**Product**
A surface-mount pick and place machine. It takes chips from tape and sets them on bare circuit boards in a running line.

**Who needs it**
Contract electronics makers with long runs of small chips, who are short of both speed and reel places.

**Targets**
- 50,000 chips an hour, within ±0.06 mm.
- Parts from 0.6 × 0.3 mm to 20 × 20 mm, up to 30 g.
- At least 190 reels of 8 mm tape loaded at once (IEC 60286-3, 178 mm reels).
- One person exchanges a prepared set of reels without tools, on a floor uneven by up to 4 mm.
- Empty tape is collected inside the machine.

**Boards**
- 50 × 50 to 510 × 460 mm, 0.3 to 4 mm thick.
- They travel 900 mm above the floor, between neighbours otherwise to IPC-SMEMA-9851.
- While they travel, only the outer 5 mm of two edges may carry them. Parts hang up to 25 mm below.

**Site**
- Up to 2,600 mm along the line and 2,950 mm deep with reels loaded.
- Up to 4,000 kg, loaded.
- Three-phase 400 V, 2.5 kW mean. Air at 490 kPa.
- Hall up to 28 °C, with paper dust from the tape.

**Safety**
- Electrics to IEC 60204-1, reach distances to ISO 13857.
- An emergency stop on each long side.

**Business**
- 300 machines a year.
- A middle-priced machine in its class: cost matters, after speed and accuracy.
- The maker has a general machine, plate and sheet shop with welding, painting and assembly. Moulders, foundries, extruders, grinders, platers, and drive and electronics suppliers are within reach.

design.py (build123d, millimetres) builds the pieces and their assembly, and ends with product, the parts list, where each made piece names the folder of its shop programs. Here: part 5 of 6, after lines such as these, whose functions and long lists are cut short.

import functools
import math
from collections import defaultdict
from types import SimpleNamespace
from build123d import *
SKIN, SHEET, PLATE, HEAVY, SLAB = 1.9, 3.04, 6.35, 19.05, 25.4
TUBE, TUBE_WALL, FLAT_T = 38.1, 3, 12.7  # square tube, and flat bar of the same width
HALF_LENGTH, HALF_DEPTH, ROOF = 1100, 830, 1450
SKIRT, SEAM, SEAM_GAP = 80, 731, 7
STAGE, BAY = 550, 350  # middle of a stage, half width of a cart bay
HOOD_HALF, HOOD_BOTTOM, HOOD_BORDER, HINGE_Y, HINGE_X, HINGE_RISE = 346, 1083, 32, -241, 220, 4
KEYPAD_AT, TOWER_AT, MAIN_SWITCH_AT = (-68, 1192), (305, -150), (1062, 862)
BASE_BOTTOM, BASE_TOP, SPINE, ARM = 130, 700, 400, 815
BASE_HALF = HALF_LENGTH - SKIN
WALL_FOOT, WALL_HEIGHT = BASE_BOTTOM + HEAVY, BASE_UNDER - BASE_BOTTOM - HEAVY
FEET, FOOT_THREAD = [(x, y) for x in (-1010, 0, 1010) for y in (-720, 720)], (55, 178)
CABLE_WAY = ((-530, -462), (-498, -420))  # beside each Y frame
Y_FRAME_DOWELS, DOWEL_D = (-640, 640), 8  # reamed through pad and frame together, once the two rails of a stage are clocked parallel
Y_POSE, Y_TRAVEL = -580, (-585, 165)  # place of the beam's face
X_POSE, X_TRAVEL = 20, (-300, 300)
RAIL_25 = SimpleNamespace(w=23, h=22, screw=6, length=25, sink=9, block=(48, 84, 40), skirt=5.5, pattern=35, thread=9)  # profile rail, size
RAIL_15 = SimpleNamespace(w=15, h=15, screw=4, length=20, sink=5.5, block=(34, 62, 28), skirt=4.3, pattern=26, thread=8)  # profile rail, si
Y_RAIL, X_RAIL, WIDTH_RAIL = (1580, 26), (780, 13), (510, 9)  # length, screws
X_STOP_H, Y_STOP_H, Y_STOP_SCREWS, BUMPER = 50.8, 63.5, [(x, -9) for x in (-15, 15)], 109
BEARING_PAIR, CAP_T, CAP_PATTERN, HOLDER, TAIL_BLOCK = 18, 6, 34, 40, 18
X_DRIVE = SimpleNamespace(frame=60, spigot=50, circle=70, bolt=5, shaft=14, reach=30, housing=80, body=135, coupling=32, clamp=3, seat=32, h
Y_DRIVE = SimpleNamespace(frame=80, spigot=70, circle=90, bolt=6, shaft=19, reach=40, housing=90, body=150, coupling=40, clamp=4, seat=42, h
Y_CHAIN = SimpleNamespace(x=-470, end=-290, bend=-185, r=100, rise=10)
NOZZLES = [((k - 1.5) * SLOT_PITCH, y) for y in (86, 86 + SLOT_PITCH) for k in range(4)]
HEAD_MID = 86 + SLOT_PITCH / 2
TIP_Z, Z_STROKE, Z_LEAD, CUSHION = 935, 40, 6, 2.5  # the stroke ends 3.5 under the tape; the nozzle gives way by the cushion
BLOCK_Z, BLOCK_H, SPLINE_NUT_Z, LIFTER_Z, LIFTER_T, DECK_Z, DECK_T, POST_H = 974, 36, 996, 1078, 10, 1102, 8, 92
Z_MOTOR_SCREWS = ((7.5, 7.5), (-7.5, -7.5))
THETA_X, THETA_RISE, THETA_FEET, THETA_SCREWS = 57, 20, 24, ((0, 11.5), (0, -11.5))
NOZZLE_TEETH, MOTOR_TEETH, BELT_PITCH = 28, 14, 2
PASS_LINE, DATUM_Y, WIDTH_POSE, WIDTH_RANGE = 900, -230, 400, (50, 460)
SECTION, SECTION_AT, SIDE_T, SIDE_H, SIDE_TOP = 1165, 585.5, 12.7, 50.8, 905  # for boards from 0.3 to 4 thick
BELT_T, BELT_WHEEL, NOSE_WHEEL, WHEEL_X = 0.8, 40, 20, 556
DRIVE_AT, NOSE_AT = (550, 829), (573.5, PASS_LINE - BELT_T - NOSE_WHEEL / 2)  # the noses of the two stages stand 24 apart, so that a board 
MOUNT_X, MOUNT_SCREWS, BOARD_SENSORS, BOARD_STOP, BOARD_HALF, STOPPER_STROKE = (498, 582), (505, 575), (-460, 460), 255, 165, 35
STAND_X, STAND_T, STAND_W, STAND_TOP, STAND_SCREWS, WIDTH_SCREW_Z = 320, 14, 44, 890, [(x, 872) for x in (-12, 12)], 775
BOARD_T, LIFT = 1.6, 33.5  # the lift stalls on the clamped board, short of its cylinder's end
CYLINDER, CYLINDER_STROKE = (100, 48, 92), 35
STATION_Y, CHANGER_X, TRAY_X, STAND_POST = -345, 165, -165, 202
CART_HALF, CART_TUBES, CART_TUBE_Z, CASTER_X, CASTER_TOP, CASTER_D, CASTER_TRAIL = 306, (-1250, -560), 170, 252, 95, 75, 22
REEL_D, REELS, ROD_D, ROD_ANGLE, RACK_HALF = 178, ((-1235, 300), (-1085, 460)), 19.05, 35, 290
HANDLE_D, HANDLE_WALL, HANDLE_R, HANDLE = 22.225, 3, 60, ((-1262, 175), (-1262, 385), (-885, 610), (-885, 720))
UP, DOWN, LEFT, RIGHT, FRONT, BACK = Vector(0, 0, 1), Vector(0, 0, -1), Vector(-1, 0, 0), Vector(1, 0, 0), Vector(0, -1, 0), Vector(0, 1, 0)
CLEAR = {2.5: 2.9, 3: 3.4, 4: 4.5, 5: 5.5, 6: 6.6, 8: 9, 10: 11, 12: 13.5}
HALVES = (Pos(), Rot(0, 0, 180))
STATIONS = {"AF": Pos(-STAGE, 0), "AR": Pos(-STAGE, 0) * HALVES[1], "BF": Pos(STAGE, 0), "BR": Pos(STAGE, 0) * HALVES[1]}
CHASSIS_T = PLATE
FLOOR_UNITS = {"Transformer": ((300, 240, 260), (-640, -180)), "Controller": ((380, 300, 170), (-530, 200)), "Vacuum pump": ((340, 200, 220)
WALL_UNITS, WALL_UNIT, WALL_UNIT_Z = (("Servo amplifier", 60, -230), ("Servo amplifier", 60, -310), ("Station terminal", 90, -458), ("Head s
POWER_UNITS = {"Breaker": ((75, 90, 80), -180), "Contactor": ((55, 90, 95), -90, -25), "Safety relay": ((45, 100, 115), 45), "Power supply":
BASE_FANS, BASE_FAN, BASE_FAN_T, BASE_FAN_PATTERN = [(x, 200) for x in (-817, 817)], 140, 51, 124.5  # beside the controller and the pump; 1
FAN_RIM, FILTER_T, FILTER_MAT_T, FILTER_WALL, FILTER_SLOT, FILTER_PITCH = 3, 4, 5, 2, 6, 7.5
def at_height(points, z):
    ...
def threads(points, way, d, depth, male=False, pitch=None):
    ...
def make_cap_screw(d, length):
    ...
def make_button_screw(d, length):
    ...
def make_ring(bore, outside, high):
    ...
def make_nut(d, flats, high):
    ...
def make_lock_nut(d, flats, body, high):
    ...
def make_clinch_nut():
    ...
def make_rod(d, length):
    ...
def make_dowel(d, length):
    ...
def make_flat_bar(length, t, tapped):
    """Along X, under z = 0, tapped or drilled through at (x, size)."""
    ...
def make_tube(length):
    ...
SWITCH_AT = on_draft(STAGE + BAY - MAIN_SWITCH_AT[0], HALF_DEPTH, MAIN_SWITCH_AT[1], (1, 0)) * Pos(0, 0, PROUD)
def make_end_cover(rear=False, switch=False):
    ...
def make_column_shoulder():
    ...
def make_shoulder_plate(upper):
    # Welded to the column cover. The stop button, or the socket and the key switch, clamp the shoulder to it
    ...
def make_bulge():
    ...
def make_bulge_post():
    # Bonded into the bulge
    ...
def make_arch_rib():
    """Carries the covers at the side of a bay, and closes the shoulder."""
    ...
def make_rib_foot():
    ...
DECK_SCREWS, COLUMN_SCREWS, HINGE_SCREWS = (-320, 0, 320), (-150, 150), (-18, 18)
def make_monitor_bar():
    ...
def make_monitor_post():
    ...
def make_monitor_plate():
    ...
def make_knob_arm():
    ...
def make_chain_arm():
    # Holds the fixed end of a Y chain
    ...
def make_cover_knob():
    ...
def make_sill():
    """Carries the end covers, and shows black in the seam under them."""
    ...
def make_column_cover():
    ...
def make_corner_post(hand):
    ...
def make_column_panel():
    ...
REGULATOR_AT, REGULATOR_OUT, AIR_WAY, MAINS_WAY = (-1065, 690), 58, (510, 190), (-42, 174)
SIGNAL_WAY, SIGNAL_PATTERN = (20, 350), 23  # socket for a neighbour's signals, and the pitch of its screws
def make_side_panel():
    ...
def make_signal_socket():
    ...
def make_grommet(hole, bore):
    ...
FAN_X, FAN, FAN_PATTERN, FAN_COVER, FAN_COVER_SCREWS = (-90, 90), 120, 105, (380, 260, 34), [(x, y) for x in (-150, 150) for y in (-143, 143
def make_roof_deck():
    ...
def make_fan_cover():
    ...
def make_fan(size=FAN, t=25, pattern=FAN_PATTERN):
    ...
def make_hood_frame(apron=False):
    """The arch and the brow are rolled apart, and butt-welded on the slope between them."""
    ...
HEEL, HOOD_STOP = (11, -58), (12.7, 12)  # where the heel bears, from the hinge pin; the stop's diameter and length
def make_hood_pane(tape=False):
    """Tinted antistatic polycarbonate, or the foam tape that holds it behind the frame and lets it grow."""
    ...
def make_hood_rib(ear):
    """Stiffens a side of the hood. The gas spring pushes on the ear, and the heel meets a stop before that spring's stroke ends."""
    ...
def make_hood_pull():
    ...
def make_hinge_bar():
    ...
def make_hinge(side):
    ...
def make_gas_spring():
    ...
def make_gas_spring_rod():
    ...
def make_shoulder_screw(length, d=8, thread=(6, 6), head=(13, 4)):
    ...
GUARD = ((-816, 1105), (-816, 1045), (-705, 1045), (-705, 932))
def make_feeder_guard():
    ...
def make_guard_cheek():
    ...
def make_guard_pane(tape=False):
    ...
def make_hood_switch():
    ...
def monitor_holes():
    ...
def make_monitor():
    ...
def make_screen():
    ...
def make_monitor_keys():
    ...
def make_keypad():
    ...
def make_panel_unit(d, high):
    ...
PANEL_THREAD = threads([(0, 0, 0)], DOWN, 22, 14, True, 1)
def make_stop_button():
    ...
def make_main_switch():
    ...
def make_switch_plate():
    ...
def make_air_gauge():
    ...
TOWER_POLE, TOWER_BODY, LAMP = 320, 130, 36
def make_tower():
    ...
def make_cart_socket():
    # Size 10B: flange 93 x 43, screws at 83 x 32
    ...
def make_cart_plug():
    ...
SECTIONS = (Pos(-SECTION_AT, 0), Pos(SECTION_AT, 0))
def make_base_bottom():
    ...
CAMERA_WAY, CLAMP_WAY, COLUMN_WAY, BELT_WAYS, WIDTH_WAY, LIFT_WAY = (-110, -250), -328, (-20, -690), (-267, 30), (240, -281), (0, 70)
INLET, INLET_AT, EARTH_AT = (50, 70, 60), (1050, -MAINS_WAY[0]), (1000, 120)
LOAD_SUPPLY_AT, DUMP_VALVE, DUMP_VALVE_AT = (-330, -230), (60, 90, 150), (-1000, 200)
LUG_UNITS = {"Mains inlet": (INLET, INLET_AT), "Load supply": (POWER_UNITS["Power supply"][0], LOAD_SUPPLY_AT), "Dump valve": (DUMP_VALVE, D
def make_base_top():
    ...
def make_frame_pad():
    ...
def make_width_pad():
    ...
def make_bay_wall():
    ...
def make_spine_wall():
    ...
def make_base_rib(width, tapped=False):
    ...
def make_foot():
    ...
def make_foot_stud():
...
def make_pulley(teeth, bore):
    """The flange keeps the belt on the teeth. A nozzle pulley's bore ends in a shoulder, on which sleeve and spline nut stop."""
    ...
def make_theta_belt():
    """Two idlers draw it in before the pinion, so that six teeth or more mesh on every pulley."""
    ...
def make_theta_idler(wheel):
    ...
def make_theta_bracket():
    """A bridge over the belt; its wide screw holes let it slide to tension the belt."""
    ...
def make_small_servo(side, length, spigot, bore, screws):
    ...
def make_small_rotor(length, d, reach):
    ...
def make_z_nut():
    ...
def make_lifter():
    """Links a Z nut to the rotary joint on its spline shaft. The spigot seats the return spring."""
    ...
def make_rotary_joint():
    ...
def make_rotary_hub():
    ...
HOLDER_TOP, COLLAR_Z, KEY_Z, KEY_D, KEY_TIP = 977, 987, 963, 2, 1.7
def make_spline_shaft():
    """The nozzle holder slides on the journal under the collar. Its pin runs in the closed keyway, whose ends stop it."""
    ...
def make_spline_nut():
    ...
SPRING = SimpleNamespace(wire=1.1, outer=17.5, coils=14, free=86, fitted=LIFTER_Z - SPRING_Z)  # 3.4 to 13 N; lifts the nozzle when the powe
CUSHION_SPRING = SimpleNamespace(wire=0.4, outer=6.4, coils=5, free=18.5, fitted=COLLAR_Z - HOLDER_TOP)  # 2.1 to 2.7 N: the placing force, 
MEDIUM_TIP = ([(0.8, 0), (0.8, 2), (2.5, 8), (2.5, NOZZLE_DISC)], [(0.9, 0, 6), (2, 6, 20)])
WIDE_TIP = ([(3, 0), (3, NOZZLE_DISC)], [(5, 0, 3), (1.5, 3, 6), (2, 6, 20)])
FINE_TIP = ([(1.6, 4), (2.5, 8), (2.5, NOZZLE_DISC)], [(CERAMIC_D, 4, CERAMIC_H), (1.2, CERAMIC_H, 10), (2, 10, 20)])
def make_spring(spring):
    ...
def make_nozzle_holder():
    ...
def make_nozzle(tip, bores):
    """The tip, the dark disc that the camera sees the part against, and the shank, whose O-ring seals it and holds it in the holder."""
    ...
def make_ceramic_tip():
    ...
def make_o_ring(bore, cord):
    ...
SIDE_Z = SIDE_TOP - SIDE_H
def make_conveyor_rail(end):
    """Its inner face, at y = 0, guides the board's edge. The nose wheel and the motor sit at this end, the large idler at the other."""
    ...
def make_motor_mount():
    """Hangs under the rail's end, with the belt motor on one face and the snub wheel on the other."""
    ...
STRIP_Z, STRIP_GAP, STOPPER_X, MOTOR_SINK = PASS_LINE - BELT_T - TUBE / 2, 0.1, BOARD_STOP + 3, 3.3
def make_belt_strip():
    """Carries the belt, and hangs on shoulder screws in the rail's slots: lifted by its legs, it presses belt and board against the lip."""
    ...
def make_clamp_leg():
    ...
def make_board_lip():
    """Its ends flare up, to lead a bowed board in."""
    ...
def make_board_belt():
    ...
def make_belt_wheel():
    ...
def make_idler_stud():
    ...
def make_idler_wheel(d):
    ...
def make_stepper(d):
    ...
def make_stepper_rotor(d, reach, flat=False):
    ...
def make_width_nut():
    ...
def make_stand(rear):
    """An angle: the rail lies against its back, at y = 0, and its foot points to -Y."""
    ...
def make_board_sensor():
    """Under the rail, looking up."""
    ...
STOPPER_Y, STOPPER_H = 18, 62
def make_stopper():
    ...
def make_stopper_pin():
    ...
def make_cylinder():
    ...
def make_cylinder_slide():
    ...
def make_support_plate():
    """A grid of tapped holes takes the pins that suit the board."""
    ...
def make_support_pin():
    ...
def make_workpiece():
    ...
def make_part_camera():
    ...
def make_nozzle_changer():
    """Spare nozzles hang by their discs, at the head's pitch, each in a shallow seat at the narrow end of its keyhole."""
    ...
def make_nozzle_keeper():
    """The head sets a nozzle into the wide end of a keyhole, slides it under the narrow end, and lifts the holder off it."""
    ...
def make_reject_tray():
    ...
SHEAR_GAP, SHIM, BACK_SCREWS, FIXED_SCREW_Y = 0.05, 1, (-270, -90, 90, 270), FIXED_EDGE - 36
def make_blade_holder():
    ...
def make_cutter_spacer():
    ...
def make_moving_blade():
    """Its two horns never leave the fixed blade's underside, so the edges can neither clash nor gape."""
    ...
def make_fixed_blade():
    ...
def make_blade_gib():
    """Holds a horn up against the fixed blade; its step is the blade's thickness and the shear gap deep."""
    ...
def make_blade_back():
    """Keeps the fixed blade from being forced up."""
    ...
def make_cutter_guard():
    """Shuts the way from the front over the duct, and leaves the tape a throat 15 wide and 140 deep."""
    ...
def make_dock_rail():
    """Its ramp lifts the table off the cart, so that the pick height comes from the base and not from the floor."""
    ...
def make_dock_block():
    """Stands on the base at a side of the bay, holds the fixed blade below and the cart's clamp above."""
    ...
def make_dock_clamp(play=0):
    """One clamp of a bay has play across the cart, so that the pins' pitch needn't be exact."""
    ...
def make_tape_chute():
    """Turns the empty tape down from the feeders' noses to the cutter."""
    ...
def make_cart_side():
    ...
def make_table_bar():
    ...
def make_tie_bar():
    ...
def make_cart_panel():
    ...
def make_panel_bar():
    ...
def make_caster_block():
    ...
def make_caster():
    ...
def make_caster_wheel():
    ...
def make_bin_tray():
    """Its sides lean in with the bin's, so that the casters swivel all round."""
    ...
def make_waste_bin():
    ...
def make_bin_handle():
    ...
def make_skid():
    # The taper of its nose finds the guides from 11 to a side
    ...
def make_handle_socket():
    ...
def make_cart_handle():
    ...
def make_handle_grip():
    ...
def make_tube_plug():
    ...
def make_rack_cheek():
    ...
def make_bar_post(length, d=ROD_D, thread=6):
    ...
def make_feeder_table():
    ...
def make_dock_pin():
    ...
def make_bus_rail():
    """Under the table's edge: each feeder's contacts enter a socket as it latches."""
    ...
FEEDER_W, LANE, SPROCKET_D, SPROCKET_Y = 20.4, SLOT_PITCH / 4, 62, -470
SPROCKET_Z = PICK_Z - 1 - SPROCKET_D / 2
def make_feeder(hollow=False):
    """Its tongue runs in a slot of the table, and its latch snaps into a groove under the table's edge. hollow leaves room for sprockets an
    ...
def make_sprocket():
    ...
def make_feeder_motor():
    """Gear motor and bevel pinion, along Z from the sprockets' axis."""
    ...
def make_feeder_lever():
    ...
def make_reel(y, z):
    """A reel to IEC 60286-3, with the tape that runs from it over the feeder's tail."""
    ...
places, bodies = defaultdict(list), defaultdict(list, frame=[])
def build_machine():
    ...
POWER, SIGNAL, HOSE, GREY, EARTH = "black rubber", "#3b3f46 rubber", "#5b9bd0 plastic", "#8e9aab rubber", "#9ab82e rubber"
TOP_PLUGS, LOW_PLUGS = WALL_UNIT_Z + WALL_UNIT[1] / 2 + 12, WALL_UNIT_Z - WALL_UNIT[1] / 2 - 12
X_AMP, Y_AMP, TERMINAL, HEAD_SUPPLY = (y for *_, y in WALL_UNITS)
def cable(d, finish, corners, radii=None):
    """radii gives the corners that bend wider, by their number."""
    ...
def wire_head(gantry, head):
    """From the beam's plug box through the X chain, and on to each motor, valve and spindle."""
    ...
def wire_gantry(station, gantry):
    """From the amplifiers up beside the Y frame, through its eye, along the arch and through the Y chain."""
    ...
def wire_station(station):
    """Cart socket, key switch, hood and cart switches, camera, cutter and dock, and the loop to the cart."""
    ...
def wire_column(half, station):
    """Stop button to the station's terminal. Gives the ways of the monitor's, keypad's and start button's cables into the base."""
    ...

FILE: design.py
def wire_conveyor(section, tag, end):
    """The ways of a section's cables into the base."""
    x, under, ways = end * DRIVE_AT[0], DRIVE_AT[1] - 21, []
    ways.append((5, POWER, section.corners((x, BELT_WAYS[0], under), (x, BELT_WAYS[0], 650), (x + 20 * end, BELT_WAYS[0], 590))))
    rear = section.at(body=f"{tag} width").corners((x, DATUM_Y + WIDTH_POSE + 37, under), (x, DATUM_Y + WIDTH_POSE + 37, 782), (x, 310, 782))
    ways.append((5, POWER, rear + section.corners((x, 310, 724), (x, BELT_WAYS[1], 724))))  # a loop that rolls through the whole width range
    ways += [(5, POWER, section.corners((s * (STAND_X - 21), WIDTH_WAY[1], WIDTH_SCREW_Z), (s * WIDTH_WAY[0], WIDTH_WAY[1], WIDTH_SCREW_Z))) for s in (-1, 1)]
    for s, x in zip((-1, 1), BOARD_SENSORS):
        ways.append((3, SIGNAL, section.corners((x, DATUM_Y - SIDE_T, SIDE_Z - 9), (x, WIDTH_WAY[1] + 10, SIDE_Z - 9), (s * (WIDTH_WAY[0] + 10), WIDTH_WAY[1] + 10, SIDE_Z - 9))))
    ways.append((4, SIGNAL, section.corners((STOPPER_X - 12, DATUM_Y, 815), (WIDTH_WAY[0], WIDTH_WAY[1] + 12, 815))))
    ways.append((4, SIGNAL, section.corners((10, CYLINDER[1] / 2, 750), (10, LIFT_WAY[1], 750))))
    cable(4, HOSE, section.corners((STOPPER_X, DATUM_Y + STOPPER_Y, SIDE_Z - STOPPER_H), (STOPPER_X, DATUM_Y + STOPPER_Y, 715), (0, -70, 715), (0, -CYLINDER[1] / 2, 715)))
    return ways

def wire_base(machine, stations, drops):
    """Mains, the supply rails, the bus, air and vacuum. drops come down through the base's top, and end on the controller."""
    top = {name: WALL_FOOT + size[2] for name, (size, _) in FLOOR_UNITS.items()}
    for k, (d, finish, way) in enumerate(drops):
        (x, y, _), z, along, plug = way[-1][1], 420 + 6 * k, 160 - 4 * k, -705 + 14 * k
        cable(d, finish, way + machine.corners((x, y, z), *([(x, along, z)] if abs(y - along) > 40 else []), (plug, along if abs(y - along) > 40 else y, z), (plug, along if abs(y - along) > 40 else y, top["Controller"])))
    chassis = machine.at(Pos(*FLOOR_UNITS["Power chassis"][1], WALL_FOOT + CHASSIS_T))
    (_, breaker), (_, first, second), (_, relay), (_, supply) = POWER_UNITS.values()
    switch = lambda z, x: tuple((HALVES[1] * Pos(-STAGE - BAY, 0) * SWITCH_AT * Pos(x, 0, z)).position)
    inlet_top, riser = WALL_FOOT + INLET[2], -CABLE_WAY[1][1] + 40
    x, y, z = switch(-50, 0)
    for u, way in ((-5, machine.corners((1035, -riser, 330), (1035, INLET_AT[1], 330), (1035, INLET_AT[1], inlet_top))),
                   (5, machine.corners((1020, -riser, 400), (1020, -100, 400), (550 + breaker, -100, 400)) + chassis.corners((breaker, 0, 248), (breaker, 0, 80)))):
        start = switch(-50, u)
        cable(9, POWER, machine.corners(start, (start[0], -700, start[2]), (way[0][1].X, -riser, z)) + way)
    cable(13, POWER, machine.corners((HALF_LENGTH + 70, INLET_AT[1], MAINS_WAY[1]), (INLET_AT[0] + INLET[0] / 2, INLET_AT[1], MAINS_WAY[1])))
    cable(4, EARTH, machine.corners((1062, INLET_AT[1], inlet_top), (1062, INLET_AT[1], 240), (*EARTH_AT, 240), (*EARTH_AT, WALL_FOOT + 7)))
    windings = [(x, -95, z) for x, z in ((-540, 260), (-540, 300), (-640, 260), (-640, 300))]
    loads = (chassis.corners((breaker, 150, 108), (breaker, 80, 30), (breaker, 45, 30)), chassis.corners((first, 160, 148), (first, 85, 30), (first, 45, 30)),
             chassis.corners((supply, 170, 108), (supply, 100, 50), (supply, 62.5, 50)), machine.corners((640, 10, 300), (640, 100, 345), (640, 180, 345)))
    for (x, y, z), load in zip(windings, loads):
        cable(8, POWER, machine.corners((x, y, z), (x, load[0][1].Y, z)) + load)
    for d, start, stop, y, z in ((8, first, second, -1, 30), (4, supply - 30, relay + 10, -1, 30), (4, relay - 10, second + 15, -1, 55), (4, relay, first - 15, -1, 12)):
        face = lambda x: -min((abs(x - at), size[1] / 2) for size, *spots in POWER_UNITS.values() for at in spots)[1]
        cable(d, POWER, chassis.corners((start, face(start), z), (start, -95, z), (stop, -95, z), (stop, face(stop), z)))
    for d, x, high, plug, z in ((9, supply + 30, 125, -395, 250), (5, relay, 115, -380, 238)):
        cable(d, POWER, chassis.corners((x, 0, high), (x, 0, z), (x, 245 + 2 * d, z)) + machine.corners((plug, 55 + 2 * d, WALL_FOOT + CHASSIS_T + z), (plug, 55 + 2 * d, top["Controller"])))
    load = machine.at(Pos(*LOAD_SUPPLY_AT, WALL_FOOT))
    cable(7, POWER, chassis.corners((second, 45, 15), (second, 110, 15), (second - 60, 110, 70)) + load.corners((110, 150, 76), (40, 150, 60), (40, 62.5, 60)))
    cable(9, POWER, load.corners((-35, 0, 125), (-35, 0, 235), (-35, 310, 235), (-35, 310, top["Controller"] - WALL_FOOT)))
    for s, plug in ((-1, -690), (1, -350)):  # signals of the machines before and after
        y, z = -s * SIGNAL_WAY[0], SIGNAL_WAY[1]
        cable(5, SIGNAL, machine.corners((s * (HALF_LENGTH - 22), y, z), (plug, y, z), (plug, 62, z), (plug, 62, top["Controller"])))
    air = machine.corners((REGULATOR_AT[0] - REGULATOR_OUT, REGULATOR_AT[1] - 25, 120), (REGULATOR_AT[0] - REGULATOR_OUT, 620, 120), (-HALF_LENGTH - 37, 570, AIR_WAY[1]), (-HALF_LENGTH - 37, *AIR_WAY), (-1030, *AIR_WAY), (-1000, 470, 250))
    for k, station in enumerate(stations.values()):
        across = 12 * k - 24
        feeds = ((8, POWER, -430, X_AMP + 15, chassis.corners((second + 12 * k - 18, 45, 52), (second + 12 * k - 18, 190 + across, 52 + 20))),
                 (7, SIGNAL, -450, TERMINAL + 30, machine.corners((-600 + 15 * k, 50, 240), (-600 + 15 * k, across, 240))),
                 (7, POWER, -480, TERMINAL + 30, load.corners((15 - 18 * k, 62.5, 75), (15 - 18 * k, across - LOAD_SUPPLY_AT[1], 75))),
                 (10, HOSE, -490, TERMINAL - 30, machine.corners((690 - 14 * k, 130, 254), (690 - 14 * k, across, 254))))
        for d, finish, x, plug, source in feeds:
            z, turn = source[-1][1].Z, station.point(x, 0, 0)[0]
            cable(d, finish, source + machine.corners((turn, across, z)) + station.corners((x, plug, z + 20), (x, plug, LOW_PLUGS)))
    AF, AR, BF, BR = stations.values()
    (x, y), ports = DUMP_VALVE_AT, DUMP_VALVE[1] / 4
    cable(8, HOSE, air + machine.corners((x, 300, 268), (x, y + ports, 268)))
    cable(8, HOSE, machine.corners((x, y - ports, 268)) + AF.corners((-470, 0, 268), (-470, TERMINAL, 268), (-470, TERMINAL, LOW_PLUGS)))
    cable(4, HOSE, machine.corners((x + 18, y - ports, 276)) + AF.corners((-445, 0, 276), (-445, TERMINAL, 276), (-445, TERMINAL, LOW_PLUGS)))  # for the dock clamps, from the valve's inlet side
    cable(5, SIGNAL, chassis.corners((relay + 12, 10, 115), (relay + 12, 10, 215), (relay + 12, 230, 215)) + machine.corners((x, 40, 370), (x, y, 370), (x, y, WALL_FOOT + DUMP_VALVE[2])))
    for k, (source, target) in enumerate(((AF, AR), (AR, BF), (BF, BR))):
        z = 246 + 36 * (k % 2)
        cable(8, HOSE, source.corners((-412, TERMINAL, LOW_PLUGS), (-425, TERMINAL, z), (-425, 0, z)) + target.corners((-470, 0, z), (-470, TERMINAL, z), (-470, TERMINAL, LOW_PLUGS)))
        cable(4, HOSE, source.corners((-435, TERMINAL, LOW_PLUGS), (-435, TERMINAL, z + 8), (-435, 0, z + 8)) + target.corners((-445, 0, z + 8), (-445, TERMINAL, z + 8), (-445, TERMINAL, LOW_PLUGS)))
    for station, x in ((AF, -SECTION_AT - 10), (BR, SECTION_AT - 10)):
        cable(6, HOSE, station.corners((-462, TERMINAL + 30, TOP_PLUGS), (-462, TERMINAL + 30, 586), (-462, -140, 586)) + machine.corners((x, station.point(0, -140, 0)[1], 586), (x, LIFT_WAY[1], 586), (x, LIFT_WAY[1], 750), (x, CYLINDER[1] / 2, 750)))
        roof = [(x, 0) for x in FAN_X] + [(-TOWER_AT[0], -TOWER_AT[1])] * (station is BR)
        for k, (x, y) in enumerate(roof):
            u, v = -494 - 5 * k, 440 + 10 * k
            cable(4, SIGNAL, station.corners((x, y, ROOF), (x, y, 1360), (x, v, 1360), (u, v, 1360), (u, v, 535), (u, TERMINAL + 30, 535), (u, TERMINAL + 30, TOP_PLUGS)))
    for station, (x, y) in zip((AF, BR), BASE_FANS):
        edge, z, u, level = y - BASE_FAN / 2, WALL_FOOT + BASE_FAN_T - 8, -460, 305
        cable(4, SIGNAL, machine.corners((x, edge, z), (x, edge - 30, z), (x, edge - 30, level), (station.point(u, 0, 0)[0], edge - 30, level)) + station.corners((u, TERMINAL - 30, level), (u, TERMINAL - 30, LOW_PLUGS)))


def in_spindle(z):
    """A point in the vacuum passage of the first nozzle."""
    return list((STATIONS["AF"] * Pos(X_POSE, Y_POSE) * Pos(*NOZZLES[0], z)).position)


def plan_show():
    """The two heads of a stage alternate: one picks and has its parts measured while the other places."""
    def heads(side, **values):
        return {f"{stage}{side} {joint.replace('_', ' ')}": value for stage in "AB" for joint, value in values.items()}

    def nozzles(side, numbers, depth):
        return heads(side, **{f"Z{k}": -depth for k in numbers})

    def stages(**values):
        return heads("", **values)

    def boards(run):
        turn = round(math.degrees(run / (BELT_WHEEL / 2 + BELT_T)))
        return stages(board=run, front_belt=turn, rear_belt=-turn)

    pick, place, row = TIP_Z - SPROCKET_Z - SPROCKET_D / 2, TIP_Z - SIDE_TOP - 0.5, range(5, 9)
    feeders, camera = {"X": LANE - X_POSE, "Y": 0}, STATION_Y - HEAD_MID - Y_POSE
    tapes = {f"{stage}F left tape": 15 for stage in "AB"}
    moves = [
        (0.6, stages(stopper=STOPPER_STROKE) | boards(BOARD_STOP - BOARD_HALF) | heads("F", **feeders) | heads("R", X=-120, Y=380)),
        (0.6, stages(lift=LIFT) | nozzles("F", row, pick)),
        (0.3, nozzles("F", row, 0) | nozzles("R", (1,), place)),
        (0.5, heads("F", X=-200, Y=camera) | nozzles("R", (1,), 0) | tapes),
        (0.6, heads("F", X=200, theta_1=180, theta_2=-180, cutter=CYLINDER_STROKE) | heads("R", **feeders)),
        (0.6, heads("F", X=60, Y=500, cutter=0) | nozzles("R", row, pick)),
        (0.3, nozzles("F", (5,), place) | nozzles("R", row, 0)),
        (0.6, nozzles("F", (5,), 0) | stages(lift=0, stopper=0)),
        (2, heads("F", X=0, Y=0, theta_1=0, theta_2=0) | heads("R", X=0) | boards(800)),
    ]
    return [{"move": move, "seconds": seconds} for seconds, move in moves]


def lay_cables(machine, stations, gantries):
    for tag, station in stations.items():
        wire_head(*gantries[tag])
        wire_gantry(station, gantries[tag][0])
        wire_station(station)
    drops = [way for tag, place, end in zip("AB", SECTIONS, (1, -1)) for way in wire_conveyor(machine.at(place), tag, end)]
    drops += [way for half, tag in zip(HALVES, ("BF", "AR")) for way in wire_column(machine.at(half), stations[tag])]
    wire_base(machine, stations, drops)


def copies(name, piece):
    return [place * piece for place in places[name]]


if __name__ == "__main__":
    order = build_machine()
    assembly = Compound(children=[
        *copies("Front end cover", make_end_cover()),  # Front end cover
        *copies("Rear end cover", make_end_cover(rear=True)),  # Rear end cover
        *copies("Switch end cover", make_end_cover(rear=True, switch=True)),  # Switch end cover
        *copies("Column shoulder", make_column_shoulder()),  # Column shoulder
        *copies("Lower shoulder plate", make_shoulder_plate(False)),  # Lower shoulder plate
        *copies("Upper shoulder plate", make_shoulder_plate(True)),  # Upper shoulder plate
        *copies("Conveyor bulge", make_bulge()),  # Conveyor bulge
        *copies("Bulge post", make_bulge_post()),  # Bulge post
        *copies("Arch rib", make_arch_rib()),  # Arch rib
        *copies("Rib foot", make_rib_foot()),  # Rib foot
        *copies("Bay roof bar", make_flat_bar(2 * BAY, FLAT_T, [(x, 5) for x in DECK_SCREWS] + [(s * HINGE_X + x, 4) for s in (-1, 1) for x in HINGE_SCREWS])),  # Bay roof bar
        *copies("Column roof bar", make_flat_bar(2 * (STAGE - BAY - PLATE), FLAT_T, [(x, 5) for x in COLUMN_SCREWS])),  # Column roof bar
        *copies("Monitor bar", make_monitor_bar()),  # Monitor bar
        *copies("Monitor post", make_monitor_post()),  # Monitor post
        *copies("Monitor plate", make_monitor_plate()),  # Monitor plate
        *copies("Knob arm", make_knob_arm()),  # Knob arm
        *copies("Chain arm", make_chain_arm()),  # Chain arm
        *copies("Cover knob", make_cover_knob()),  # Cover knob
        *copies("Sill", make_sill()),  # Sill
        *copies("Column cover", make_column_cover()),  # Column cover
        *copies("Column spacer", make_ring(6, 18, SEAM + SEAM_GAP - BASE_TOP)),  # Column spacer
        *copies("Left corner post", make_corner_post(1)),  # Left corner post
        *copies("Right corner post", make_corner_post(-1)),  # Right corner post
        *copies("Column panel", make_column_panel()),  # Column panel
        *copies("Side panel", make_side_panel()),  # Side panel
        *copies("Mains grommet", make_grommet(18, 13.2)),  # Mains grommet
        *copies("Grommet", make_grommet(12, 8.2)),  # Grommet
        *copies("Signal socket", make_signal_socket()),  # Signal socket
        *copies("Cable tie mount", make_ring(4, 12, 10)),  # Cable tie mount
        *copies("Clinch nut M4", make_clinch_nut()),  # Clinch nut M4
        *copies("Roof deck", make_roof_deck()),  # Roof deck
        *copies("Fan cover", make_fan_cover()),  # Fan cover
        *copies("Fan", make_fan()),  # Fan
        *copies("Hood frame", make_hood_frame()),  # Hood frame
        *copies("Hood apron", make_hood_frame(apron=True)),  # Hood apron
        *copies("Hood pane", make_hood_pane()),  # Hood pane
        *copies("Hood tape", make_hood_pane(tape=True)),  # Hood tape
        *copies("Hood rib", make_hood_rib(False)),  # Hood rib
        *copies("Strut rib", make_hood_rib(True)),  # Strut rib
        *copies("Hood stop", make_rod(*HOOD_STOP)),  # Hood stop
        *copies("Hood pull", make_hood_pull()),  # Hood pull
        *copies("Hinge bar", make_hinge_bar()),  # Hinge bar
        *copies("Hinge leaf", make_hinge(1)),  # Hinge leaf
        *copies("Hinge knuckle leaf", make_hinge(-1)),  # Hinge knuckle leaf
        *copies("Gas spring", make_gas_spring()),  # Gas spring
        *copies("Gas spring rod", make_gas_spring_rod()),  # Gas spring rod
        *copies("Long shoulder screw", make_shoulder_screw(20)),  # Long shoulder screw
        *copies("Short shoulder screw", make_shoulder_screw(10)),  # Short shoulder screw
        *copies("Feeder guard", make_feeder_guard()),  # Feeder guard
        *copies("Guard cheek", make_guard_cheek()),  # Guard cheek
        *copies("Guard pane", make_guard_pane()),  # Guard pane
        *copies("Guard tape", make_guard_pane(tape=True)),  # Guard tape
        *copies("Hood buffer", make_rod(14, HALF_DEPTH - SKIN + GUARD[0][0])),  # Hood buffer
        *copies("Hood switch", make_hood_switch()),  # Hood switch
        *copies("Monitor", make_monitor()),  # Monitor
        *copies("Monitor screen", make_screen()),  # Monitor screen
        *copies("Monitor keys", make_monitor_keys()),  # Monitor keys
        *copies("Keypad", make_keypad()),  # Keypad
        *copies("Start button", make_panel_unit(30, 12)),  # Start button
        *copies("Cart key switch", make_panel_unit(29, 16)),  # Cart key switch
        *copies("Panel nut", make_ring(22, 29, 6)),  # Panel nut
        *copies("Stop button", make_stop_button()),  # Stop button
        *copies("Main switch", make_main_switch()),  # Main switch
        *copies("Switch plate", make_switch_plate()),  # Switch plate
        *copies("Air gauge", make_air_gauge()),  # Air gauge
        *copies("Signal tower", make_tower()),  # Signal tower
        *copies("Green lamp", make_rod(38, LAMP)),  # Green lamp
        *copies("Amber lamp", make_rod(38, LAMP)),  # Amber lamp
        *copies("Red lamp", make_rod(38, LAMP)),  # Red lamp
        *copies("Cart socket", make_cart_socket()),  # Cart socket
        *copies("Cart plug", make_cart_plug()),  # Cart plug
        *copies("Base bottom", make_base_bottom()),  # Base bottom
        *copies("Base top", make_base_top()),  # Base top
        *copies("Frame pad", make_frame_pad()),  # Frame pad
        *copies("Width pad", make_width_pad()),  # Width pad
        *copies("Bay wall", make_bay_wall()),  # Bay wall
        *copies("Spine wall", make_spine_wall()),  # Spine wall
        *copies("End rib", make_base_rib(BASE_HALF - STAGE - BAY - HEAVY, tapped=True)),  # End rib
        *copies("Column rib", make_base_rib(2 * (STAGE - BAY - HEAVY))),  # Column rib
        *copies("Foot", make_foot()),  # Foot
        *copies("Foot stud", make_foot_stud()),  # Foot stud
        *copies("Nut M20", make_nut(20, 30, 18)),  # Nut M20
        *copies("Nut M3", make_nut(3, 5.5, 2.4)),  # Nut M3
        *copies("Lock nut M4", make_lock_nut(4, 7, 3.2, 5)),  # Lock nut M4
        *copies("Lock nut M6", make_lock_nut(6, 10, 5.2, 7)),  # Lock nut M6
        *copies("Earth lug", make_ring(6.4, 14, 1)),  # Earth lug
        *copies("Bay cover", make_bay_cover()),  # Bay cover
        *copies("Waste duct", make_waste_duct()),  # Waste duct
        *copies("Duct deflector", make_duct_deflector()),  # Duct deflector
        *copies("Guide bar", make_guide_bar()),  # Guide bar
        *copies("Guide shim", make_guide_shim()),  # Guide shim
        *copies("Guide roller", make_roller(24)),  # Guide roller
        *copies("Servo amplifier", make_wall_unit(WALL_UNITS[0][1])),  # Servo amplifier
        *copies("Station terminal", make_wall_unit(WALL_UNITS[2][1])),  # Station terminal
        *copies("Head supply", make_wall_unit(WALL_UNITS[3][1])),  # Head supply
        *copies("Transformer", make_transformer()),  # Transformer
        *copies("Controller", make_controller()),  # Controller
        *copies("Vacuum pump", make_vacuum_pump()),  # Vacuum pump
        *copies("Power chassis", make_power_chassis()),  # Power chassis
        *copies("Breaker", make_power_unit(POWER_UNITS["Breaker"][0])),  # Breaker
        *copies("Contactor", make_power_unit(POWER_UNITS["Contactor"][0])),  # Contactor
        *copies("Safety relay", make_power_unit(POWER_UNITS["Safety relay"][0])),  # Safety relay
        *copies("Mains inlet", make_power_unit(INLET)),  # Mains inlet
        *copies("Power supply", make_power_unit(POWER_UNITS["Power supply"][0])),  # Power supply
        *copies("Load supply", make_power_unit(LUG_UNITS["Load supply"][0])),  # Load supply
        *copies("Base fan", make_fan(BASE_FAN, BASE_FAN_T, BASE_FAN_PATTERN)),  # Base fan
        *copies("Filter guard", make_filter_guard()),  # Filter guard
        *copies("Filter mat", make_rod(BASE_FAN, FILTER_MAT_T)),  # Filter mat
        *copies("Filter cap", make_filter_cap()),  # Filter cap
        *copies("Air regulator", make_regulator()),  # Air regulator
        *copies("Dump valve", make_power_unit(DUMP_VALVE)),  # Dump valve
        *copies("Y frame", make_y_frame()),  # Y frame
        *copies("Frame dowel", make_dowel(DOWEL_D, 30)),  # Frame dowel
        *copies("Screw guard", make_screw_guard()),  # Screw guard
        *copies("Y rail", make_rail(RAIL_25, *Y_RAIL)),  # Y rail
        *copies("X rail", make_rail(RAIL_15, *X_RAIL)),  # X rail
        *copies("Width rail", make_rail(RAIL_15, *WIDTH_RAIL)),  # Width rail
        *copies("Y block", make_rail_block(RAIL_25)),  # Y block
        *copies("X block", make_rail_block(RAIL_15)),  # X block
        *copies("Width block", make_rail_block(RAIL_15)),  # Width block
        *copies("Y stop", make_y_stop()),  # Y stop
        *copies("X stop", make_x_stop()),  # X stop
        *copies("Buffer", make_buffer()),  # Buffer
        *copies("Bumper post", make_bar_post(BUMPER, thread=8)),  # Bumper post
        *copies("Bumper stud", make_rod(8, 30)),  # Bumper stud
        *copies("Limit sensor", make_limit_sensor()),  # Limit sensor
        *copies("X motor housing", make_motor_housing(X_DRIVE)),  # X motor housing
        *copies("Y motor housing", make_motor_housing(Y_DRIVE)),  # Y motor housing
        *copies("Bearing cap", make_bearing_cap()),  # Bearing cap
        *copies("Thrust bearing outer ring", make_bearing_ring(15, 32, BEARING_PAIR, True)),  # Thrust bearing outer ring
        *copies("Thrust bearing inner ring", make_bearing_ring(15, 32, BEARING_PAIR, False)),  # Thrust bearing inner ring
        *copies("Sleeve bearing outer ring", make_bearing_ring(12, 18, 4, True)),  # Sleeve bearing outer ring
        *copies("Sleeve bearing inner ring", make_bearing_ring(12, 18, 4, False)),  # Sleeve bearing inner ring
        *copies("Tail bearing outer ring", make_ring(21, 32, 9)),  # Tail bearing outer ring
        *copies("Tail bearing inner ring", make_ring(15, 20.4, 9)),  # Tail bearing inner ring
        *copies("Lock nut", make_ring(15, 25, 10)),  # Lock nut
        *copies("X tail block", make_tail_block(X_DRIVE)),  # X tail block
        *copies("Y tail block", make_tail_block(Y_DRIVE)),  # Y tail block
        *copies("X nut holder", make_x_nut_holder()),  # X nut holder
        *copies("Y nut holder", make_y_nut_holder()),  # Y nut holder
        *copies("X ball screw", make_ball_screw(X_DRIVE)),  # X ball screw
        *copies("Y ball screw", make_ball_screw(Y_DRIVE)),  # Y ball screw
        *copies("X ball nut", make_ball_nut(X_DRIVE)),  # X ball nut
        *copies("Y ball nut", make_ball_nut(Y_DRIVE)),  # Y ball nut
        *copies("X coupling", make_coupling(X_DRIVE)),  # X coupling
        *copies("Y coupling", make_coupling(Y_DRIVE)),  # Y coupling
        *copies("X motor", make_servo(X_DRIVE)),  # X motor
        *copies("Y motor", make_servo(Y_DRIVE)),  # Y motor
        *copies("X motor rotor", make_servo_rotor(X_DRIVE)),  # X motor rotor
        *copies("Y motor rotor", make_servo_rotor(Y_DRIVE)),  # Y motor rotor
        *copies("Drive shoe", make_shoe(-1)),  # Drive shoe
        *copies("Idle shoe", make_shoe(1)),  # Idle shoe
        *copies("X beam", make_x_beam()),  # X beam
        *copies("Lower chain bracket", make_chain_bracket(CLEAR[4])),  # Lower chain bracket
        *copies("Upper chain bracket", make_chain_bracket(4)),  # Upper chain bracket
        *copies("Chain spacer", make_ring(4.3, 12, Y_CHAIN.rise)),  # Chain spacer
        *copies("Beam plug box", make_beam_box()),  # Beam plug box
        *copies("Head plate", make_head_plate()),  # Head plate
        *copies("Head block", make_head_block()),  # Head block
        *copies("Head post", make_bar_post(DECK_Z - BLOCK_Z - BLOCK_H, POST_D, 4)),  # Head post
        *copies("Top post", make_top_post()),  # Top post
        *copies("Motor deck", make_motor_deck()),  # Motor deck
        *copies("Head top", make_head_top()),  # Head top
        *copies("Head driver", make_head_box()),  # Head driver
        *copies("Valve board", make_valve_board()),  # Valve board
        *copies("Board spacer", make_ring(3.2, 6, 5)),  # Board spacer
        *copies("Valve manifold", make_manifold()),  # Valve manifold
        *copies("Board camera", make_board_camera()),  # Board camera
        *copies("Spline sleeve", make_sleeve()),  # Spline sleeve
        *copies("Nozzle pulley", make_pulley(NOZZLE_TEETH, 12.04)),  # Nozzle pulley
        *copies("Theta pulley", make_pulley(MOTOR_TEETH, 4.03)),  # Theta pulley
        *copies("Theta belt", make_theta_belt()),  # Theta belt
        *copies("Theta idler stud", make_theta_idler(False)),  # Theta idler stud
        *copies("Theta idler", make_theta_idler(True)),  # Theta idler
        *copies("Theta bracket", make_theta_bracket()),  # Theta bracket
        *copies("Theta motor", make_small_servo(28, 62, 14, 4, THETA_SCREWS)),  # Theta motor
        *copies("Z motor", make_small_servo(20, 80, 15, 6, Z_MOTOR_SCREWS)),  # Z motor
        *copies("Theta rotor", make_small_rotor(62, 4, THETA_RISE - 1)),  # Theta rotor
        *copies("Z screw", make_small_rotor(80, 6, 75)),  # Z screw
        *copies("Z ball nut", make_z_nut()),  # Z ball nut
        *copies("Lifter", make_lifter()),  # Lifter
        *copies("Rotary joint", make_rotary_joint()),  # Rotary joint
        *copies("Rotary joint hub", make_rotary_hub()),  # Rotary joint hub
        *copies("Spline shaft", make_spline_shaft()),  # Spline shaft
        *copies("Spline nut", make_spline_nut()),  # Spline nut
        *copies("Return spring", make_spring(SPRING)),  # Return spring
        *copies("Cushion spring", make_spring(CUSHION_SPRING)),  # Cushion spring
        *copies("Nozzle holder", make_nozzle_holder()),  # Nozzle holder
        *copies("Holder pin", make_dowel(KEY_D, 4)),  # Holder pin
        *copies("Nozzle", make_nozzle(*MEDIUM_TIP)),  # Nozzle
        *copies("Wide nozzle", make_nozzle(*WIDE_TIP)),  # Wide nozzle
        *copies("Fine nozzle", make_nozzle(*FINE_TIP)),  # Fine nozzle
        *copies("Ceramic tip", make_ceramic_tip()),  # Ceramic tip
        *copies("Nozzle O-ring", make_o_ring(3.4, 1)),  # Nozzle O-ring
        *copies("Left conveyor rail", make_conveyor_rail(1)),  # Left conveyor rail
        *copies("Right conveyor rail", make_conveyor_rail(-1)),  # Right conveyor rail
        *copies("Motor mount", make_motor_mount()),  # Motor mount
        *copies("Belt strip", make_belt_strip()),  # Belt strip
        *copies("Strip screw", make_shoulder_screw(13, 5, (4, 4.5), (9, 4))),  # Strip screw
        *copies("Clamp leg", make_clamp_leg()),  # Clamp leg
        *copies("Board lip", make_board_lip()),  # Board lip
        *copies("Board belt", make_board_belt()),  # Board belt
        *copies("Set screw M3x4", make_rod(3, 4)),  # Set screw M3x4
        *copies("Belt wheel", make_belt_wheel()),  # Belt wheel
        *copies("Idler stud", make_idler_stud()),  # Idler stud
        *copies("Idler wheel", make_idler_wheel(BELT_WHEEL)),  # Idler wheel
        *copies("Small idler stud", make_idler_stud()),  # Small idler stud
        *copies("Small idler wheel", make_idler_wheel(NOSE_WHEEL)),  # Small idler wheel
        *copies("Belt motor", make_stepper(5)),  # Belt motor
        *copies("Width motor", make_stepper(8)),  # Width motor
        *copies("Belt motor rotor", make_stepper_rotor(5, 24, flat=True)),  # Belt motor rotor
        *copies("Width screw", make_stepper_rotor(8, WIDTH_RANGE[1] + 70)),  # Width screw
        *copies("Width nut", make_width_nut()),  # Width nut
        *copies("Front stand", make_stand(False)),  # Front stand
        *copies("Rear stand", make_stand(True)),  # Rear stand
        *copies("Board sensor", make_board_sensor()),  # Board sensor
        *copies("Board stopper", make_stopper()),  # Board stopper
        *copies("Stopper pin", make_stopper_pin()),  # Stopper pin
        *copies("Guided cylinder", make_cylinder()),  # Guided cylinder
        *copies("Cylinder slide", make_cylinder_slide()),  # Cylinder slide
        *copies("Support plate", make_support_plate()),  # Support plate
        *copies("Support pin", make_support_pin()),  # Support pin
        *copies("Circuit board", make_workpiece()),  # Circuit board
        *copies("Part camera", make_part_camera()),  # Part camera
        *copies("Station post", make_bar_post(STAND_POST)),  # Station post
        *copies("Post stud", make_rod(6, 30)),  # Post stud
        *copies("Nozzle changer", make_nozzle_changer()),  # Nozzle changer
        *copies("Nozzle keeper", make_nozzle_keeper()),  # Nozzle keeper
        *copies("Reject tray", make_reject_tray()),  # Reject tray
        *copies("Blade holder", make_blade_holder()),  # Blade holder
        *copies("Cutter spacer", make_cutter_spacer()),  # Cutter spacer
        *copies("Moving blade", make_moving_blade()),  # Moving blade
        *copies("Fixed blade", make_fixed_blade()),  # Fixed blade
        *copies("Blade shim", make_ring(CLEAR[6], 18, SHIM)),  # Blade shim
        *copies("Blade back", make_blade_back()),  # Blade back
        *copies("Blade gib", make_blade_gib()),  # Blade gib
        *copies("Cutter guard", make_cutter_guard()),  # Cutter guard
        *copies("Dock block", make_dock_block()),  # Dock block
        *copies("Dock rail", make_dock_rail()),  # Dock rail
        *copies("Cart switch", make_hood_switch()),  # Cart switch
        *copies("Dock clamp", make_dock_clamp()),  # Dock clamp
        *copies("Floating dock clamp", make_dock_clamp(1)),  # Floating dock clamp
        *copies("Tape chute", make_tape_chute()),  # Tape chute
        *copies("Cart side", make_cart_side()),  # Cart side
        *copies("Cart cross tube", make_tube(2 * CART_HALF)),  # Cart cross tube
        *copies("Table bar", make_table_bar()),  # Table bar
        *copies("Panel bar", make_panel_bar()),  # Panel bar
        *copies("Cart panel", make_cart_panel()),  # Cart panel
        *copies("Cart tie bar", make_tie_bar()),  # Cart tie bar
        *copies("Caster block", make_caster_block()),  # Caster block
        *copies("Caster", make_caster()),  # Caster
        *copies("Caster wheel", make_caster_wheel()),  # Caster wheel
        *copies("Bin tray", make_bin_tray()),  # Bin tray

        *copies("Waste bin", make_waste_bin()),  # Waste bin
        *copies("Bin handle", make_bin_handle()),  # Bin handle
        *copies("Skid", make_skid()),  # Skid
        *copies("Handle socket", make_handle_socket()),  # Handle socket
        *copies("Cart handle", make_cart_handle()),  # Cart handle
        *copies("Handle grip", make_handle_grip()),  # Handle grip
        *copies("Handle band", make_ring(HANDLE_D, HANDLE_D + 2.8, 4.8)),  # Handle band
        *copies("Tube plug", make_tube_plug()),  # Tube plug
        *copies("Rack cheek", make_rack_cheek()),  # Rack cheek
        *copies("Reel rod", make_bar_post(2 * RACK_HALF)),  # Reel rod
        *copies("Front rod", make_bar_post(2 * CART_HALF)),  # Front rod
        *copies("Rack spacer", make_ring(CLEAR[6], 30, CART_HALF - RACK_HALF - SHEET)),  # Rack spacer
        *copies("Feeder table", make_feeder_table()),  # Feeder table
        *copies("Table screw", make_shoulder_screw(30, 16, (12, 18), (24, 11))),  # Table screw
        *copies("Table roller", make_roller(18)),  # Table roller
        *copies("Dock pin", make_dock_pin()),  # Dock pin
        *copies("Feeder bus rail", make_bus_rail()),  # Feeder bus rail
        *copies("Feeder", make_feeder()),  # Feeder
        *copies("Middle feeder", make_feeder(hollow=True)),  # Middle feeder
        *copies("Feeder sprocket", make_sprocket()),  # Feeder sprocket
        *copies("Feeder motor", make_feeder_motor()),  # Feeder motor
        *copies("Feeder lever", make_feeder_lever()),  # Feeder lever
        *copies("Lower reel", make_reel(*REELS[0])),  # Lower reel
        *copies("Upper reel", make_reel(*REELS[1])),  # Upper reel
        *copies("Button screw M4x6", make_button_screw(4, 6)),  # Button screw M4x6
        *copies("Button screw M4x6, thread lock", make_button_screw(4, 6)),  # Button screw M4x6, thread lock
        *copies("Button screw M4x8", make_button_screw(4, 8)),  # Button screw M4x8
        *copies("Button screw M4x10", make_button_screw(4, 10)),  # Button screw M4x10
        *copies("Button screw M4x10, thread lock", make_button_screw(4, 10)),  # Button screw M4x10, thread lock
        *copies("Button screw M4x12", make_button_screw(4, 12)),  # Button screw M4x12
        *copies("Button screw M4x12, thread lock", make_button_screw(4, 12)),  # Button screw M4x12, thread lock
        *copies("Button screw M4x16", make_button_screw(4, 16)),  # Button screw M4x16
        *copies("Button screw M4x20", make_button_screw(4, 20)),  # Button screw M4x20
        *copies("Button screw M4x20, thread lock", make_button_screw(4, 20)),  # Button screw M4x20, thread lock
        *copies("Button screw M5x10", make_button_screw(5, 10)),  # Button screw M5x10
        *copies("Button screw M5x12", make_button_screw(5, 12)),  # Button screw M5x12
        *copies("Button screw M5x12, thread lock", make_button_screw(5, 12)),  # Button screw M5x12, thread lock
        *copies("Button screw M5x16, thread lock", make_button_screw(5, 16)),  # Button screw M5x16, thread lock
        *copies("Button screw M6x16", make_button_screw(6, 16)),  # Button screw M6x16
        *copies("Button screw M6x20, thread lock", make_button_screw(6, 20)),  # Button screw M6x20, thread lock
        *copies("Button screw M6x25, thread lock", make_button_screw(6, 25)),  # Button screw M6x25, thread lock
        *copies("Button screw M6x30", make_button_screw(6, 30)),  # Button screw M6x30
        *copies("Button screw M6x35, thread lock", make_button_screw(6, 35)),  # Button screw M6x35, thread lock
        *copies("Cap screw M2.5x10, thread lock", make_cap_screw(2.5, 10)),  # Cap screw M2.5x10, thread lock
        *copies("Cap screw M2.5x12, thread lock", make_cap_screw(2.5, 12)),  # Cap screw M2.5x12, thread lock
        *copies("Cap screw M3x10, thread lock", make_cap_screw(3, 10)),  # Cap screw M3x10, thread lock
        *copies("Cap screw M3x12, thread lock", make_cap_screw(3, 12)),  # Cap screw M3x12, thread lock
        *copies("Cap screw M3x14, thread lock", make_cap_screw(3, 14)),  # Cap screw M3x14, thread lock
        *copies("Cap screw M4x8, thread lock", make_cap_screw(4, 8)),  # Cap screw M4x8, thread lock
        *copies("Cap screw M4x12, thread lock", make_cap_screw(4, 12)),  # Cap screw M4x12, thread lock
        *copies("Cap screw M4x14, thread lock", make_cap_screw(4, 14)),  # Cap screw M4x14, thread lock
        *copies("Cap screw M4x18, thread lock", make_cap_screw(4, 18)),  # Cap screw M4x18, thread lock
        *copies("Cap screw M4x20, thread lock", make_cap_screw(4, 20)),  # Cap screw M4x20, thread lock
        *copies("Cap screw M4x30, thread lock", make_cap_screw(4, 30)),  # Cap screw M4x30, thread lock
        *copies("Cap screw M4x45, thread lock", make_cap_screw(4, 45)),  # Cap screw M4x45, thread lock
        *copies("Cap screw M4x60, thread lock", make_cap_screw(4, 60)),  # Cap screw M4x60, thread lock
        *copies("Cap screw M5x12, thread lock", make_cap_screw(5, 12)),  # Cap screw M5x12, thread lock
        *copies("Cap screw M5x16, thread lock", make_cap_screw(5, 16)),  # Cap screw M5x16, thread lock
        *copies("Cap screw M5x20, thread lock", make_cap_screw(5, 20)),  # Cap screw M5x20, thread lock
        *copies("Cap screw M5x25, thread lock", make_cap_screw(5, 25)),  # Cap screw M5x25, thread lock
        *copies("Cap screw M5x40, thread lock", make_cap_screw(5, 40)),  # Cap screw M5x40, thread lock
        *copies("Cap screw M5x60, thread lock", make_cap_screw(5, 60)),  # Cap screw M5x60, thread lock
        *copies("Cap screw M6x12", make_cap_screw(6, 12)),  # Cap screw M6x12
        *copies("Cap screw M6x12, thread lock", make_cap_screw(6, 12)),  # Cap screw M6x12, thread lock
        *copies("Cap screw M6x20", make_cap_screw(6, 20)),  # Cap screw M6x20
        *copies("Cap screw M6x20, thread lock", make_cap_screw(6, 20)),  # Cap screw M6x20, thread lock
        *copies("Cap screw M6x25, thread lock", make_cap_screw(6, 25)),  # Cap screw M6x25, thread lock
        *copies("Cap screw M6x35, thread lock", make_cap_screw(6, 35)),  # Cap screw M6x35, thread lock
        *copies("Cap screw M6x40, thread lock", make_cap_screw(6, 40)),  # Cap screw M6x40, thread lock
        *copies("Cap screw M6x45, thread lock", make_cap_screw(6, 45)),  # Cap screw M6x45, thread lock
        *copies("Cap screw M6x50, thread lock", make_cap_screw(6, 50)),  # Cap screw M6x50, thread lock
        *copies("Cap screw M6x65, thread lock", make_cap_screw(6, 65)),  # Cap screw M6x65, thread lock
        *copies("Cap screw M8x20, thread lock", make_cap_screw(8, 20)),  # Cap screw M8x20, thread lock
        *copies("Cap screw M8x25, thread lock", make_cap_screw(8, 25)),  # Cap screw M8x25, thread lock
        *copies("Cap screw M8x30, thread lock", make_cap_screw(8, 30)),  # Cap screw M8x30, thread lock
        *copies("Cap screw M8x35, thread lock", make_cap_screw(8, 35)),  # Cap screw M8x35, thread lock
        *copies("Cap screw M8x70, thread lock", make_cap_screw(8, 70)),  # Cap screw M8x70, thread lock
        *copies("Cap screw M10x80, thread lock", make_cap_screw(10, 80)),  # Cap screw M10x80, thread lock
        *copies("Cap screw M12x60, thread lock", make_cap_screw(12, 60)),  # Cap screw M12x60, thread lock
    ])
    product = {
        "name": "SMT pick and place machine, four gantries",
        "yearly": 300,
        "pieces": {
            "Front end cover": {"folder": "front_end_cover", "material": "ABS", "finish": "#e9eaf2 paint"},
            "Rear end cover": {"folder": "rear_end_cover", "material": "ABS", "finish": "#e9eaf2 paint"},
            "Switch end cover": {"folder": "switch_end_cover", "material": "ABS", "finish": "#e9eaf2 paint"},
            "Column shoulder": {"folder": "column_shoulder", "material": "ABS", "finish": "#e9eaf2 paint"},
            "Lower shoulder plate": {"folder": "lower_shoulder_plate", "material": "steel DC01", "finish": "#e9eaf2 paint"},
            "Upper shoulder plate": {"folder": "upper_shoulder_plate", "material": "steel DC01", "finish": "#e9eaf2 paint"},
            "Conveyor bulge": {"folder": "conveyor_bulge", "material": "ABS", "finish": "#e9eaf2 paint"},
            "Bulge post": {"folder": "bulge_post", "material": "aluminium 6061-T6", "finish": "aluminium"},
            "Arch rib": {"folder": "arch_rib", "material": "mild steel S235", "finish": "#e9eaf2 paint"},
            "Rib foot": {"folder": "rib_foot", "material": "mild steel S235", "finish": "#e9eaf2 paint"},
            "Bay roof bar": {"folder": "bay_roof_bar", "material": "mild steel S235", "finish": "#e9eaf2 paint"},
            "Column roof bar": {"folder": "column_roof_bar", "material": "mild steel S235", "finish": "#e9eaf2 paint"},
            "Monitor bar": {"folder": "monitor_bar", "material": "mild steel S235", "finish": "#e9eaf2 paint"},
            "Monitor post": {"folder": "monitor_post", "material": "aluminium 6061-T6", "finish": "#e9eaf2 paint"},
            "Monitor plate": {"folder": "monitor_plate", "material": "aluminium 6061-T6", "finish": "#e9eaf2 paint"},
            "Knob arm": {"folder": "knob_arm", "material": "mild steel S235", "finish": "#e9eaf2 paint"},
            "Chain arm": {"folder": "chain_arm", "material": "mild steel S235", "finish": "#e9eaf2 paint"},
            "Cover knob": {"bought": "domed knob 36 with M8 stud", "finish": "#1d3350 plastic", "grams": 35, "material": "PA6", "threads": threads([(0, 0, 0)], DOWN, 8, 18, True)},
            "Sill": {"folder": "sill", "material": "mild steel S235", "finish": "#1b1c20 paint"},
            "Column cover": {"folder": "column_cover", "material": "steel DC01", "finish": "#e9eaf2 paint"},
            "Column spacer": {"folder": "column_spacer", "material": "aluminium 6061-T6", "finish": "aluminium"},
            "Left corner post": {"folder": "left_corner_post", "material": "steel DC01", "finish": "#e9eaf2 paint"},
            "Right corner post": {"folder": "right_corner_post", "material": "steel DC01", "finish": "#e9eaf2 paint"},
            "Column panel": {"folder": "column_panel", "material": "steel DC01", "finish": "#e9eaf2 paint"},
            "Side panel": {"folder": "side_panel", "material": "steel DC01", "finish": "#e9eaf2 paint"},
            "Mains grommet": {"bought": "membrane grommet for an 18 mm hole in 2 mm sheet", "finish": "black rubber", "grams": 3, "material": "rubber EPDM"},
            "Grommet": {"bought": "membrane grommet for a 12 mm hole in 2 mm sheet", "finish": "black rubber", "grams": 2, "material": "rubber EPDM"},
            "Signal socket": {"bought": "14-pole circular signal socket to IPC-SMEMA-9851, with square flange", "finish": "black plastic", "grams": 15, "material": "PA6"},
            "Cable tie mount": {"bought": "cable tie mount 12 x 10 with M4 insert", "finish": "black plastic", "grams": 2, "material": "PA6", "threads": threads([(0, 0, 0)], UP, 4, 10)},
            "Clinch nut M4": {"bought": "CLINCH M4"},
            "Roof deck": {"folder": "roof_deck", "material": "steel DC01", "finish": "#e9eaf2 paint"},
            "Fan cover": {"folder": "fan_cover", "material": "steel DC01", "finish": "#efe9dc paint"},
            "Fan": {"bought": "fan 120 x 25, 24 V 5 W, with finger guard", "finish": "black plastic", "grams": 190, "material": "PBT-GF30"},
            "Hood frame": {"folder": "hood_frame", "material": "steel DC01", "finish": "#1b1c20 paint"},
            "Hood apron": {"folder": "hood_apron", "material": "steel DC01", "finish": "#1b1c20 paint"},
            "Hood pane": {"folder": "hood_pane", "material": "PC", "finish": "#20262e clear"},
            "Hood tape": {"bought": "acrylic foam bonding tape 11 x 1.1", "finish": "black rubber", "grams": 28, "material": "foam"},
            "Hood rib": {"folder": "hood_rib", "material": "mild steel S235", "finish": "#1b1c20 paint"},
            "Strut rib": {"folder": "strut_rib", "material": "mild steel S235", "finish": "#1b1c20 paint"},
            "Hood stop": {"folder": "hood_stop", "material": "mild steel S235", "finish": "#e9eaf2 paint"},
            "Hood pull": {"folder": "hood_pull", "material": "aluminium 6061-T6", "finish": "aluminium"},
            "Hinge bar": {"folder": "hinge_bar", "material": "mild steel S235", "finish": "#1b1c20 paint"},
            "Hinge leaf": {"bought": "steel butt hinge 60 x 70", "finish": "blackened steel", "grams": 50, "material": "steel"},
            "Hinge knuckle leaf": {"bought": "steel butt hinge 60 x 70", "finish": "blackened steel", "grams": 50, "material": "steel"},
            "Gas spring": {"bought": "friction-stop gas spring 18/8, 180 stroke, 150 N", "finish": "black paint", "grams": 260, "material": "steel"},
            "Gas spring rod": {"bought": "friction-stop gas spring 18/8, 180 stroke, 150 N", "finish": "chrome", "grams": 110, "material": "steel"},
            "Long shoulder screw": {"bought": "shoulder screw 8 x 20, M6", "finish": "blackened steel", "grams": 13, "material": "steel", "threads": threads([(0, 0, 0)], DOWN, 6, 6, True)},
            "Short shoulder screw": {"bought": "shoulder screw 8 x 10, M6", "finish": "blackened steel", "grams": 9, "material": "steel", "threads": threads([(0, 0, 0)], DOWN, 6, 6, True)},
            "Feeder guard": {"folder": "feeder_guard", "material": "steel DC01", "finish": "#1b1c20 paint"},
            "Guard cheek": {"folder": "guard_cheek", "material": "steel DC01", "finish": "#1b1c20 paint"},
            "Guard pane": {"folder": "guard_pane", "material": "PC", "finish": "#20262e clear"},
            "Guard tape": {"bought": "acrylic foam bonding tape 10 x 1.1", "finish": "black rubber", "grams": 12, "material": "foam"},
            "Hood buffer": {"bought": "self-adhesive rubber buffer 14 x 12", "finish": "black rubber", "grams": 2, "material": "rubber"},
            "Hood switch": {"bought": "two-channel inductive safety switch 24 V", "finish": "black plastic", "grams": 40, "material": "PBT-GF30"},
            "Monitor": {"bought": "touch panel 12 inch 24 V 30 W", "finish": "white plastic", "grams": 4200, "material": "PC-ABS", "threads": threads(monitor_holes(), FRONT, 4, 9)},
            "Monitor screen": {"bought": "touch panel 12 inch 24 V 30 W", "finish": "#2c4357 plastic", "grams": 600, "material": "glass"},
            "Monitor keys": {"bought": "touch panel 12 inch 24 V 30 W", "finish": "light grey plastic", "grams": 20, "material": "PC"},
            "Keypad": {"bought": "membrane keypad, six keys, self-adhesive", "finish": "#6f8599 plastic", "grams": 60, "material": "PC"},
            "Start button": {"bought": "illuminated push button 22 mm 24 V", "finish": "#14895a plastic", "grams": 45, "material": "PC", "threads": PANEL_THREAD},
            "Cart key switch": {"bought": "key switch 22 mm 24 V", "finish": "chrome", "grams": 70, "material": "steel", "threads": PANEL_THREAD},
            "Panel nut": {"bought": "panel nut M22 x 1", "finish": "black plastic", "grams": 3, "material": "PA6", "threads": threads([(0, 0, 0)], UP, 22, 6, pitch=1)},
            "Stop button": {"bought": "emergency stop button 22 mm, two contacts 24 V", "finish": "#d2232a plastic", "grams": 80, "material": "PC", "threads": PANEL_THREAD},
            "Main switch": {"bought": "three-pole rotary main switch 400 V 25 A", "finish": "black plastic", "grams": 220, "material": "PA6-GF30", "threads": PANEL_THREAD},
            "Switch plate": {"folder": "switch_plate", "material": "steel DC01", "finish": "#e9eaf2 paint"},
            "Air gauge": {"bought": "panel pressure gauge 40 mm, 1 MPa, with face plate", "finish": "black plastic", "grams": 110, "material": "PA6", "threads": PANEL_THREAD},
            "Signal tower": {"bought": "three-colour LED signal tower 40 mm 24 V on a pole", "finish": "white plastic", "grams": 420, "material": "ABS"},
            "Green lamp": {"bought": "three-colour LED signal tower 40 mm 24 V on a pole", "finish": "#17915a plastic", "grams": 30, "material": "PC"},
            "Amber lamp": {"bought": "three-colour LED signal tower 40 mm 24 V on a pole", "finish": "#f29a1a plastic", "grams": 30, "material": "PC"},
            "Red lamp": {"bought": "three-colour LED signal tower 40 mm 24 V on a pole", "finish": "#c81f36 plastic", "grams": 30, "material": "PC"},
            "Cart socket": {"bought": "heavy-duty panel socket, size 10B, 18 crimp poles 16 A", "finish": "#8f9db3 paint", "grams": 190, "material": "aluminium"},
            "Cart plug": {"bought": "heavy-duty plug, size 10B, 18 crimp poles 16 A, with catches and cable gland", "finish": "#8f9db3 paint", "grams": 260, "material": "aluminium"},
            "Base bottom": {"folder": "base_bottom", "material": "mild steel S235", "finish": "#1b1c20 paint", "threads": threads(at_height(FEET, 0), UP, 20, HEAVY, pitch=2.5)},
            "Base top": {"folder": "base_top", "material": "mild steel S235", "finish": "dark grey paint"},
            "Frame pad": {"folder": "frame_pad", "material": "mild steel S235", "finish": "steel"},
            "Width pad": {"folder": "width_pad", "material": "mild steel S235", "finish": "steel"},
            "Bay wall": {"folder": "bay_wall", "material": "mild steel S235", "finish": "#1b1c20 paint"},
            "Spine wall": {"folder": "spine_wall", "material": "mild steel S235", "finish": "#1b1c20 paint"},
            "End rib": {"folder": "end_rib", "material": "mild steel S235", "finish": "#1b1c20 paint"},
            "Column rib": {"folder": "column_rib", "material": "mild steel S235", "finish": "#1b1c20 paint"},
            "Foot": {"bought": "swivel levelling foot 160 with an M20 hexagon spindle, 40 kN", "finish": "zinc steel", "grams": 2900, "material": "steel"},
            "Foot stud": {"bought": "swivel levelling foot 160 with an M20 hexagon spindle, 40 kN", "finish": "zinc steel", "grams": 400, "material": "steel", "threads": threads([(0, 0, FOOT_THREAD[0])], UP, 20, FOOT_THREAD[1] - FOOT_THREAD[0], True, 2.5)},
            "Nut M20": {"bought": "ISO4032 M20"},
            "Nut M3": {"bought": "ISO4032 M3"},
            "Lock nut M4": {"bought": "ISO10511 M4"},
            "Lock nut M6": {"bought": "ISO7040 M6"},
            "Earth lug": {"bought": "serrated ring lug M6 for 2.5 mm2", "finish": "zinc steel", "grams": 1, "material": "copper"},
            "Bay cover": {"folder": "bay_cover", "material": "steel DC01", "finish": "#1b1c20 paint"},
            "Waste duct": {"folder": "waste_duct", "material": "steel DC01", "finish": "#1b1c20 paint"},
            "Duct deflector": {"folder": "duct_deflector", "material": "steel DC01", "finish": "#1b1c20 paint"},
            "Guide bar": {"folder": "guide_bar", "material": "steel C45", "finish": "zinc steel"},
            "Guide shim": {"folder": "guide_shim", "material": "steel DC01", "finish": "zinc steel"},
            "Guide roller": {"bought": "stud cam follower 22 x 24, M8", "finish": "blackened steel", "grams": 70, "material": "steel", "threads": threads([(0, 0, 0)], DOWN, 8, 14, True)},
            "Servo amplifier": {"bought": "AC servo amplifier 200 V 1 kW, 17 A peak, with dynamic brake", "finish": "dark grey plastic", "grams": 1800, "material": "aluminium"},
            "Station terminal": {"bought": "valve terminal with vacuum filter, safe inputs and bus I/O 24 V", "finish": "light grey plastic", "grams": 2200, "material": "aluminium"},
            "Head supply": {"bought": "servo power supply 200 V to 48 V 10 A, 20 A peak, with brake chopper and electronic fuse", "finish": "dark grey paint", "grams": 4500, "material": "aluminium"},
            "Transformer": {"bought": "three-phase transformer 400/200 V 4 kVA with 12 A secondary breaker", "finish": "dark grey paint", "grams": 62000, "material": "steel"},
